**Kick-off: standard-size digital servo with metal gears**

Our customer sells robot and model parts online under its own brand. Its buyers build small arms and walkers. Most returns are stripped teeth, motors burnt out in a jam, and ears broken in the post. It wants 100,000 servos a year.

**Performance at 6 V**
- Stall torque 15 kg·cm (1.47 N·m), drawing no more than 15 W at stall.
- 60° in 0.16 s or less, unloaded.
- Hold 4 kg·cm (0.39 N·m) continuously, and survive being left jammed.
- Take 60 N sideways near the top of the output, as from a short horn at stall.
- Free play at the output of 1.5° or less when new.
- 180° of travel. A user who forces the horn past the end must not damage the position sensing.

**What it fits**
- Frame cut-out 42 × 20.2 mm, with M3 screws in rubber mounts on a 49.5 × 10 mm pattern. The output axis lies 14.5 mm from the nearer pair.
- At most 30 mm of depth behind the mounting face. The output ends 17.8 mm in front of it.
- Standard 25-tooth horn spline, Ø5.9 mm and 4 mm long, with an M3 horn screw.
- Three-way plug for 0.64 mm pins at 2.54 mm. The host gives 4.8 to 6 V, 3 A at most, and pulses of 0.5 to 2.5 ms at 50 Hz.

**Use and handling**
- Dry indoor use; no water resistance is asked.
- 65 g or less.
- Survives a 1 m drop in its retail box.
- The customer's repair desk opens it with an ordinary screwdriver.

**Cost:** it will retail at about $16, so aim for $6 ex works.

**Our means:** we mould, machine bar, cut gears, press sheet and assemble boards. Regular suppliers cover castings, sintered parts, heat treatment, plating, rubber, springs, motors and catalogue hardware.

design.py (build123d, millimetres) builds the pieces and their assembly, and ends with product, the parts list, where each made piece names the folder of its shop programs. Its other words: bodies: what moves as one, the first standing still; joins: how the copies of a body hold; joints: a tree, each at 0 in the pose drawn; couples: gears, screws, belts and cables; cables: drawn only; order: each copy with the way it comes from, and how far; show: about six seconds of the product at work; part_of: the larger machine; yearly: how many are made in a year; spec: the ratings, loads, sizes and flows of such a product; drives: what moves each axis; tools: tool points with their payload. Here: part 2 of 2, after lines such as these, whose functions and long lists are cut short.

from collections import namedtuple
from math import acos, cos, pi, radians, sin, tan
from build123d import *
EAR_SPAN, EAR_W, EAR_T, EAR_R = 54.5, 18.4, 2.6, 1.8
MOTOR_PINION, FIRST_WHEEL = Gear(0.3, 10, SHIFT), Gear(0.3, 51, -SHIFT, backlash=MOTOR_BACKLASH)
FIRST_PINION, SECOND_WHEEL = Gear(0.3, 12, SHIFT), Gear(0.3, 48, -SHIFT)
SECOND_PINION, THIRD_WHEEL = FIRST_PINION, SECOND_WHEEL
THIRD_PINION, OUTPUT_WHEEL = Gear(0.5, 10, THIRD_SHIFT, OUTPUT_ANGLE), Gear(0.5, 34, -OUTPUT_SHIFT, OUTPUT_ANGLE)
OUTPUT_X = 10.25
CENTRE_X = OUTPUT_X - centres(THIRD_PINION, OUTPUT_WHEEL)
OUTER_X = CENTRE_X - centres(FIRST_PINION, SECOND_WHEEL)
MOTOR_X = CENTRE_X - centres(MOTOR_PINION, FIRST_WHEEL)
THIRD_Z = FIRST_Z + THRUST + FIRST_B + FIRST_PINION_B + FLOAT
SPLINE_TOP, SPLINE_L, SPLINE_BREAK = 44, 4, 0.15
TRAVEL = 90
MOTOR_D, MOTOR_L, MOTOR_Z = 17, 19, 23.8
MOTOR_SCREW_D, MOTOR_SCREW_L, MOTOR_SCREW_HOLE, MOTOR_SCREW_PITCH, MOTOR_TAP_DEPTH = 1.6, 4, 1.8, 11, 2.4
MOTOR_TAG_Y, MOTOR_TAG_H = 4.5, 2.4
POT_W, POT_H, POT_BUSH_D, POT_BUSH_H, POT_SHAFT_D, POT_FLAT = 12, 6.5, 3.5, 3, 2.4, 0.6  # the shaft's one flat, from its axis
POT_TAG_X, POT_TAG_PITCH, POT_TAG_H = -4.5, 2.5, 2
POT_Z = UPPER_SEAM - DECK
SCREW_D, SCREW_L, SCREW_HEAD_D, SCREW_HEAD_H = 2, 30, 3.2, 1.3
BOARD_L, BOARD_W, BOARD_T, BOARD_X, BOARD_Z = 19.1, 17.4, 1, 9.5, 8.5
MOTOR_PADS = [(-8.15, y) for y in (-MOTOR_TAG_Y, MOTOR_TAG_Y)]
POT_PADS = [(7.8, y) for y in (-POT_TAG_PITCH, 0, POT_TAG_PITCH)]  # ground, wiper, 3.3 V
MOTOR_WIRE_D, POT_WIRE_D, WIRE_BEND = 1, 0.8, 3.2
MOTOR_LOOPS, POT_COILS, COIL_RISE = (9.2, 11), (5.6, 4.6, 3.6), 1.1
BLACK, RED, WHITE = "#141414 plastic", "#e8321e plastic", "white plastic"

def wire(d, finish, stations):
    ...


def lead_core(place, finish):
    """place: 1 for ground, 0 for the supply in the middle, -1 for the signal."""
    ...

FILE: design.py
def motor_wire(pad, apex, finish):
    """It turns back under the board, as far as x = apex, and crosses to the tag on the other side."""
    x, y, tag_z = BOARD_X + pad[0], pad[1], MOTOR_Z - MOTOR_L - MOTOR_TAG_H + 0.8
    turn, high = apex - abs(y), BOARD_Z - WIRE_BEND
    return wire(MOTOR_WIRE_D, finish, [((x, y, BOARD_Z), (0, 0, -1)), ((x + WIRE_BEND, y, high), (1, 0, 0)), ((apex, 0, (high + tag_z) / 2), (0, -y, -0.8)),
                                       ((turn, -y, tag_z), (-1, 0, 0)), ((MOTOR_X + 0.15, -y, tag_z), (-1, 0, 0))])


def pot_wire(pad, radius, finish):
    """It lies in a rising coil of that radius between board and potentiometer."""
    x, y, tag_x, tag_z = BOARD_X + pad[0], pad[1], OUTPUT_X + POT_TAG_X, POT_Z - POT_H - POT_TAG_H
    low = BOARD_Z + BOARD_T + WIRE_BEND
    stations = [((x, y, BOARD_Z + BOARD_T), (0, 0, 1)), ((x - WIRE_BEND, y - 1, low), (-1, -0.6, 0))]
    for k in range(5):
        angle = -radians(90 + 90 * k)
        stations.append(((BOARD_X + radius * cos(angle), radius * sin(angle), low + k * COIL_RISE / 4), (sin(angle), -cos(angle), 0)))
    return wire(POT_WIRE_D, finish, [*stations, ((tag_x, y, tag_z), (0, 1, 1))])


MOTOR = "brushed DC motor 17 x 19, 6 V, 19600 rpm, stall 7 mN m at 2.5 A, knurled 1.5 shaft"
POT = "rotary potentiometer 12 mm, 5 kohm linear, 220 degrees, D shaft, locating peg"
BEARING = "MR106ZZ ball bearing 6x10x3"
PLUG = "servo plug, 3-way 2.54 mm, with crimp sockets, 3 A"
NYLON = {"material": "PA6-GF30", "finish": "#2a2b2c plastic"}
BRASS = {"material": "brass C360", "finish": "brass"}
STEEL = {"material": "case-hardening steel 16MnCr5", "finish": "steel"}
ABOVE, BELOW = [0, 0, 1], [0, 0, -1]


def spindle(name, x, **more):
    return {"name": name, "type": "hinge", "on": "case", "moves": name, "at": [x, 0, THIRD_Z], "axis": [0, 0, 1], **more}


def stage(follows, drive, pinion, wheel, between):
    return {"follows": follows, "drive": drive, "ratio": -wheel.teeth / pinion.teeth, "between": between}


def put(way, travel, *copies):
    return {"put": list(copies), "from": way, "travel": travel}


product = {
    "name": "Digital servo with metal gears, 15 kg cm",
    "yearly": 100000,
    "part_of": "robot arm or model, whose controller feeds it through the plug",
    "pieces": {
        "Top cover": {"folder": "top_cover", **NYLON},
        "Middle case": {"folder": "middle_case", **NYLON},
        "Bottom cover": {"folder": "bottom_cover", **NYLON},
        "Label": {"folder": "label", "material": "PET", "finish": "#fa5010 plastic"},
        "Output gear": {"folder": "output_gear", **BRASS},
        "Third pinion": {"folder": "third_pinion", **STEEL},
        "Third wheel": {"folder": "third_wheel", **STEEL},
        "Second pinion": {"folder": "second_pinion", **STEEL},
        "Second wheel": {"folder": "second_wheel", **BRASS},
        "First pinion": {"folder": "first_pinion", **STEEL},
        "First wheel": {"folder": "first_wheel", "material": "aluminium 7075-T6", "finish": "aluminium"},
        "Motor pinion": {"folder": "motor_pinion", **BRASS},
        "Pin seat": {"folder": "pin_seat", **BRASS},
        "Coupler": {"folder": "coupler", "material": "acetal (POM)", "finish": "white plastic"},
        "Grommet": {"folder": "grommet", "material": "rubber NBR", "finish": "black rubber"},
        "Control board": {"folder": "control_board", "material": "FR4", "finish": "green"},
        "Motor": {"bought": MOTOR, "material": "steel", "finish": "zinc steel", "grams": 13,
                  "threads": [{"male": False, "d": MOTOR_SCREW_D, "pitch": 0.35, "from": [0, y, 0], "to": [0, y, -MOTOR_TAP_DEPTH]}
                              for y in (-MOTOR_SCREW_PITCH / 2, MOTOR_SCREW_PITCH / 2)]},
        "Motor rotor": {"bought": MOTOR, "material": "steel", "finish": "steel", "grams": 5},
        "Potentiometer": {"bought": POT, "material": "PBT-GF30", "finish": "#1f7a4a plastic", "grams": 1.5},
        "Potentiometer shaft": {"bought": POT, "material": "steel", "finish": "steel", "grams": 0.5},
        "Bearing inner ring": {"bought": BEARING, "material": "bearing steel 100Cr6", "finish": "steel", "grams": 0.25},
        "Bearing outer ring": {"bought": BEARING, "material": "bearing steel 100Cr6", "finish": "steel", "grams": 0.5},
        "Centre pin": {"bought": "ISO 8734 hardened and ground dowel pin 2x12", "material": "bearing steel 100Cr6", "finish": "steel"},
        "Outer pin": {"bought": "ISO 8734 hardened and ground dowel pin 2x8", "material": "bearing steel 100Cr6", "finish": "steel"},
        "Stop pin": {"bought": "ISO 8734 hardened and ground dowel pin 1.5x6", "material": "bearing steel 100Cr6", "finish": "steel"},
        "Motor screw": {"bought": "ISO7045 M1.6x4"},  # bought with a locking patch on its thread
        "Case screw": {"bought": "thread-forming screw for plastics 2x30, small pan head, cross recess", "material": "steel", "finish": "zinc steel",
                       "threads": [{"male": True, "d": SCREW_D, "pitch": -0.63, "from": [0, 0, 8 - SCREW_L], "to": [0, 0, -SCREW_L]}]},
        "Plug housing": {"bought": PLUG, "material": "PBT-GF30", "finish": "black plastic", "grams": 0.25},
        "Plug contact": {"bought": PLUG, "material": "phosphor bronze", "finish": "gold", "grams": 0.08},
    },
    "bodies": {
        "case": ["Middle case-1"],
        "output": ["Output gear-1", "Stop pin-1", "Bearing outer ring-1", "Bearing inner ring-2", "Coupler-1", "Potentiometer shaft-1"],
        "gear 3": ["Third pinion-1", "Third wheel-1"],
        "gear 2": ["Second pinion-1", "Second wheel-1"],
        "gear 1": ["First pinion-1", "First wheel-1"],
        "rotor": ["Motor rotor-1", "Motor pinion-1"],
    },
    # The knurls of the pinions, the pin seats and the motor shaft are drawn as plain rounds
    "joins": [
        ["Third pinion-1", "Third wheel-1", "press"],
        ["Second pinion-1", "Second wheel-1", "press"],
        ["First pinion-1", "First wheel-1", "press"],
        ["Motor pinion-1", "Motor rotor-1", "press"],
        ["Stop pin-1", "Output gear-1", "press"],
        ["Bearing outer ring-1", "Output gear-1", "press"],
        ["Bearing outer ring-2", "Top cover-1", "press"],
        ["Pin seat-1", "Middle case-1", "press"],
        ["Pin seat-2", "Top cover-1", "press"],
        ["Pin seat-3", "Top cover-1", "press"],
        ["Coupler-1", "Output gear-1", "press"],
        ["Coupler-1", "Potentiometer shaft-1", "press"],
        ["Potentiometer-1", "Middle case-1", "snap"],
        ["Label-1", "Top cover-1", "glue"],
    ],
    # The stop pin meets the cover's blocks 7 degrees beyond each end of the commanded travel.
    "joints": [spindle("output", OUTPUT_X, range=[-TRAVEL, TRAVEL]), spindle("gear 3", CENTRE_X), spindle("gear 2", OUTER_X),
               spindle("gear 1", CENTRE_X), spindle("rotor", MOTOR_X)],
    "couples": [
        stage("gear 3", "output", THIRD_PINION, OUTPUT_WHEEL, ["Third pinion-1", "Output gear-1"]),
        stage("gear 2", "gear 3", SECOND_PINION, THIRD_WHEEL, ["Second pinion-1", "Third wheel-1"]),
        stage("gear 1", "gear 2", FIRST_PINION, SECOND_WHEEL, ["First pinion-1", "Second wheel-1"]),
        stage("rotor", "gear 1", MOTOR_PINION, FIRST_WHEEL, ["Motor pinion-1", "First wheel-1"]),
    ],
    # At 6 V, less 2% in bridge and shunt: 6.87 mN m x 277.4 x 0.95 a stage = 1.55 N m, which the 2.4 A limit holds to 1.49 (15.2 kg cm); 19600 rpm / 277.4 = 424 degrees a second (0.14 s for 60).
    "drives": [{"joint": "output", "by": ["Motor-1", "Motor rotor-1"], "rated": 0.5, "peak": 1.49, "speed": 424, "brake": False}],
    # No horn is fitted: the payload is what stalls the servo on a 100 mm arm, taken at the spline
    "tools": [{"on": "Output gear-1", "at": [OUTPUT_X, 0, SPLINE_TOP], "payload_kg": 1.5}],
    # Supply: 4.8 to 6 V from the host on the lead's red core, 2.4 A at stall, 3 A at most; black is the return.
    # 3.3 V: regulator U2 on the board, 10 mA, for controller U1 and the potentiometer.
    # Signal: the white core, pulses of 0.5 to 2.5 ms at 50 Hz, to U1. Motor: bridge Q1 to Q4, by two wires from J2.
    # U1 reads the motor's current on shunt R8: it chops it at 2.4 A, and after 3 s of stall holds it to the rated 0.85 A.
    # Potentiometer: three wires from J3, its wiper to U1's converter. There is no brake or stop button: the host cuts the supply.
    "cables": [*(lead_core(place, finish) for place, finish in ((1, BLACK), (0, RED), (-1, WHITE))),
               *map(motor_wire, MOTOR_PADS, MOTOR_LOOPS, (BLACK, RED)),
               *map(pot_wire, POT_PADS, POT_COILS, (BLACK, WHITE, RED))],
    # The potentiometer gets its three wires before it is snapped in, and its flat is turned to +x before the output gear goes on.
    # Teeth, pins and that flat are greased. The grommet is bonded on the lead with cyanoacrylate. All eight wires are soldered to the board
    "order": [
        {"put": ["Middle case-1"]},
        put(ABOVE, 10, "Pin seat-1"),
        put(BELOW, 35, "Potentiometer-1", "Potentiometer shaft-1"),
        {"group": "gear 1", "steps": [{"put": ["First wheel-1"]}, put(ABOVE, 5, "First pinion-1")]},
        {"put": ["@gear 1"], "path": [[0, -5, 0], [0, 0, 10]]},
        put(ABOVE, 15, "Centre pin-1", "Outer pin-1"),
        {"group": "motor", "steps": [{"put": ["Motor-1", "Motor rotor-1"]}, put(ABOVE, 5, "Motor pinion-1")]},
        put(BELOW, 30, "@motor"),
        put(ABOVE, 18, "Motor screw-1", "Motor screw-2"),
        {"group": "gear 2", "steps": [{"put": ["Second wheel-1"]}, put(ABOVE, 6, "Second pinion-1")]},
        put(ABOVE, 12, "@gear 2"),
        {"group": "output", "steps": [{"put": ["Output gear-1"]}, put(ABOVE, 15, "Stop pin-1"), put(BELOW, 8, "Coupler-1"),
                                      put(BELOW, 6, "Bearing inner ring-1", "Bearing outer ring-1")]},
        put(ABOVE, 12, "@output"),
        {"group": "gear 3", "steps": [{"put": ["Third wheel-1"]}, put(BELOW, 6, "Third pinion-1")]},
        put(ABOVE, 18, "@gear 3"),
        {"group": "cover", "steps": [{"put": ["Top cover-1"]}, put(BELOW, 14, "Pin seat-2", "Pin seat-3"), put(BELOW, 15, "Bearing inner ring-2", "Bearing outer ring-2")]},
        put(ABOVE, 22, "@cover"),
        put(BELOW, 10, "Control board-1"),
        put(BELOW, 6, "Grommet-1"),
        put(BELOW, 10, "Bottom cover-1"),
        put(BELOW, 35, "Case screw-1", "Case screw-2", "Case screw-3", "Case screw-4"),
        put(ABOVE, 10, "Label-1"),
        put([0, 1, 0], 10, "Plug housing-1"),
        put([1, 0, 0], 15, "Plug contact-1", "Plug contact-2", "Plug contact-3"),
    ],
    "show": [
        {"move": {"output": TRAVEL}, "seconds": 1.2},
        {"move": {"output": -TRAVEL}, "seconds": 2},
        {"move": {"output": 45}, "seconds": 1.4},
        {"move": {"output": -20}, "seconds": 0.8},
        {"move": {"output": 0}, "seconds": 0.6},
    ],
    "spec": {"grams": 55, "volts": 6, "watts": 15, "size": [EAR_SPAN, None, SPLINE_TOP],
             "loads": [{"joint": "output", "newton_metres": 1.47},
                       {"on": "Output gear-1", "newtons": 60, "way": [0, 1, 0], "at": [OUTPUT_X, 0, SPLINE_TOP - 1]}],  # stall on a 25 mm horn
             "mates": [["Output gear-1", "M3"]]},
}
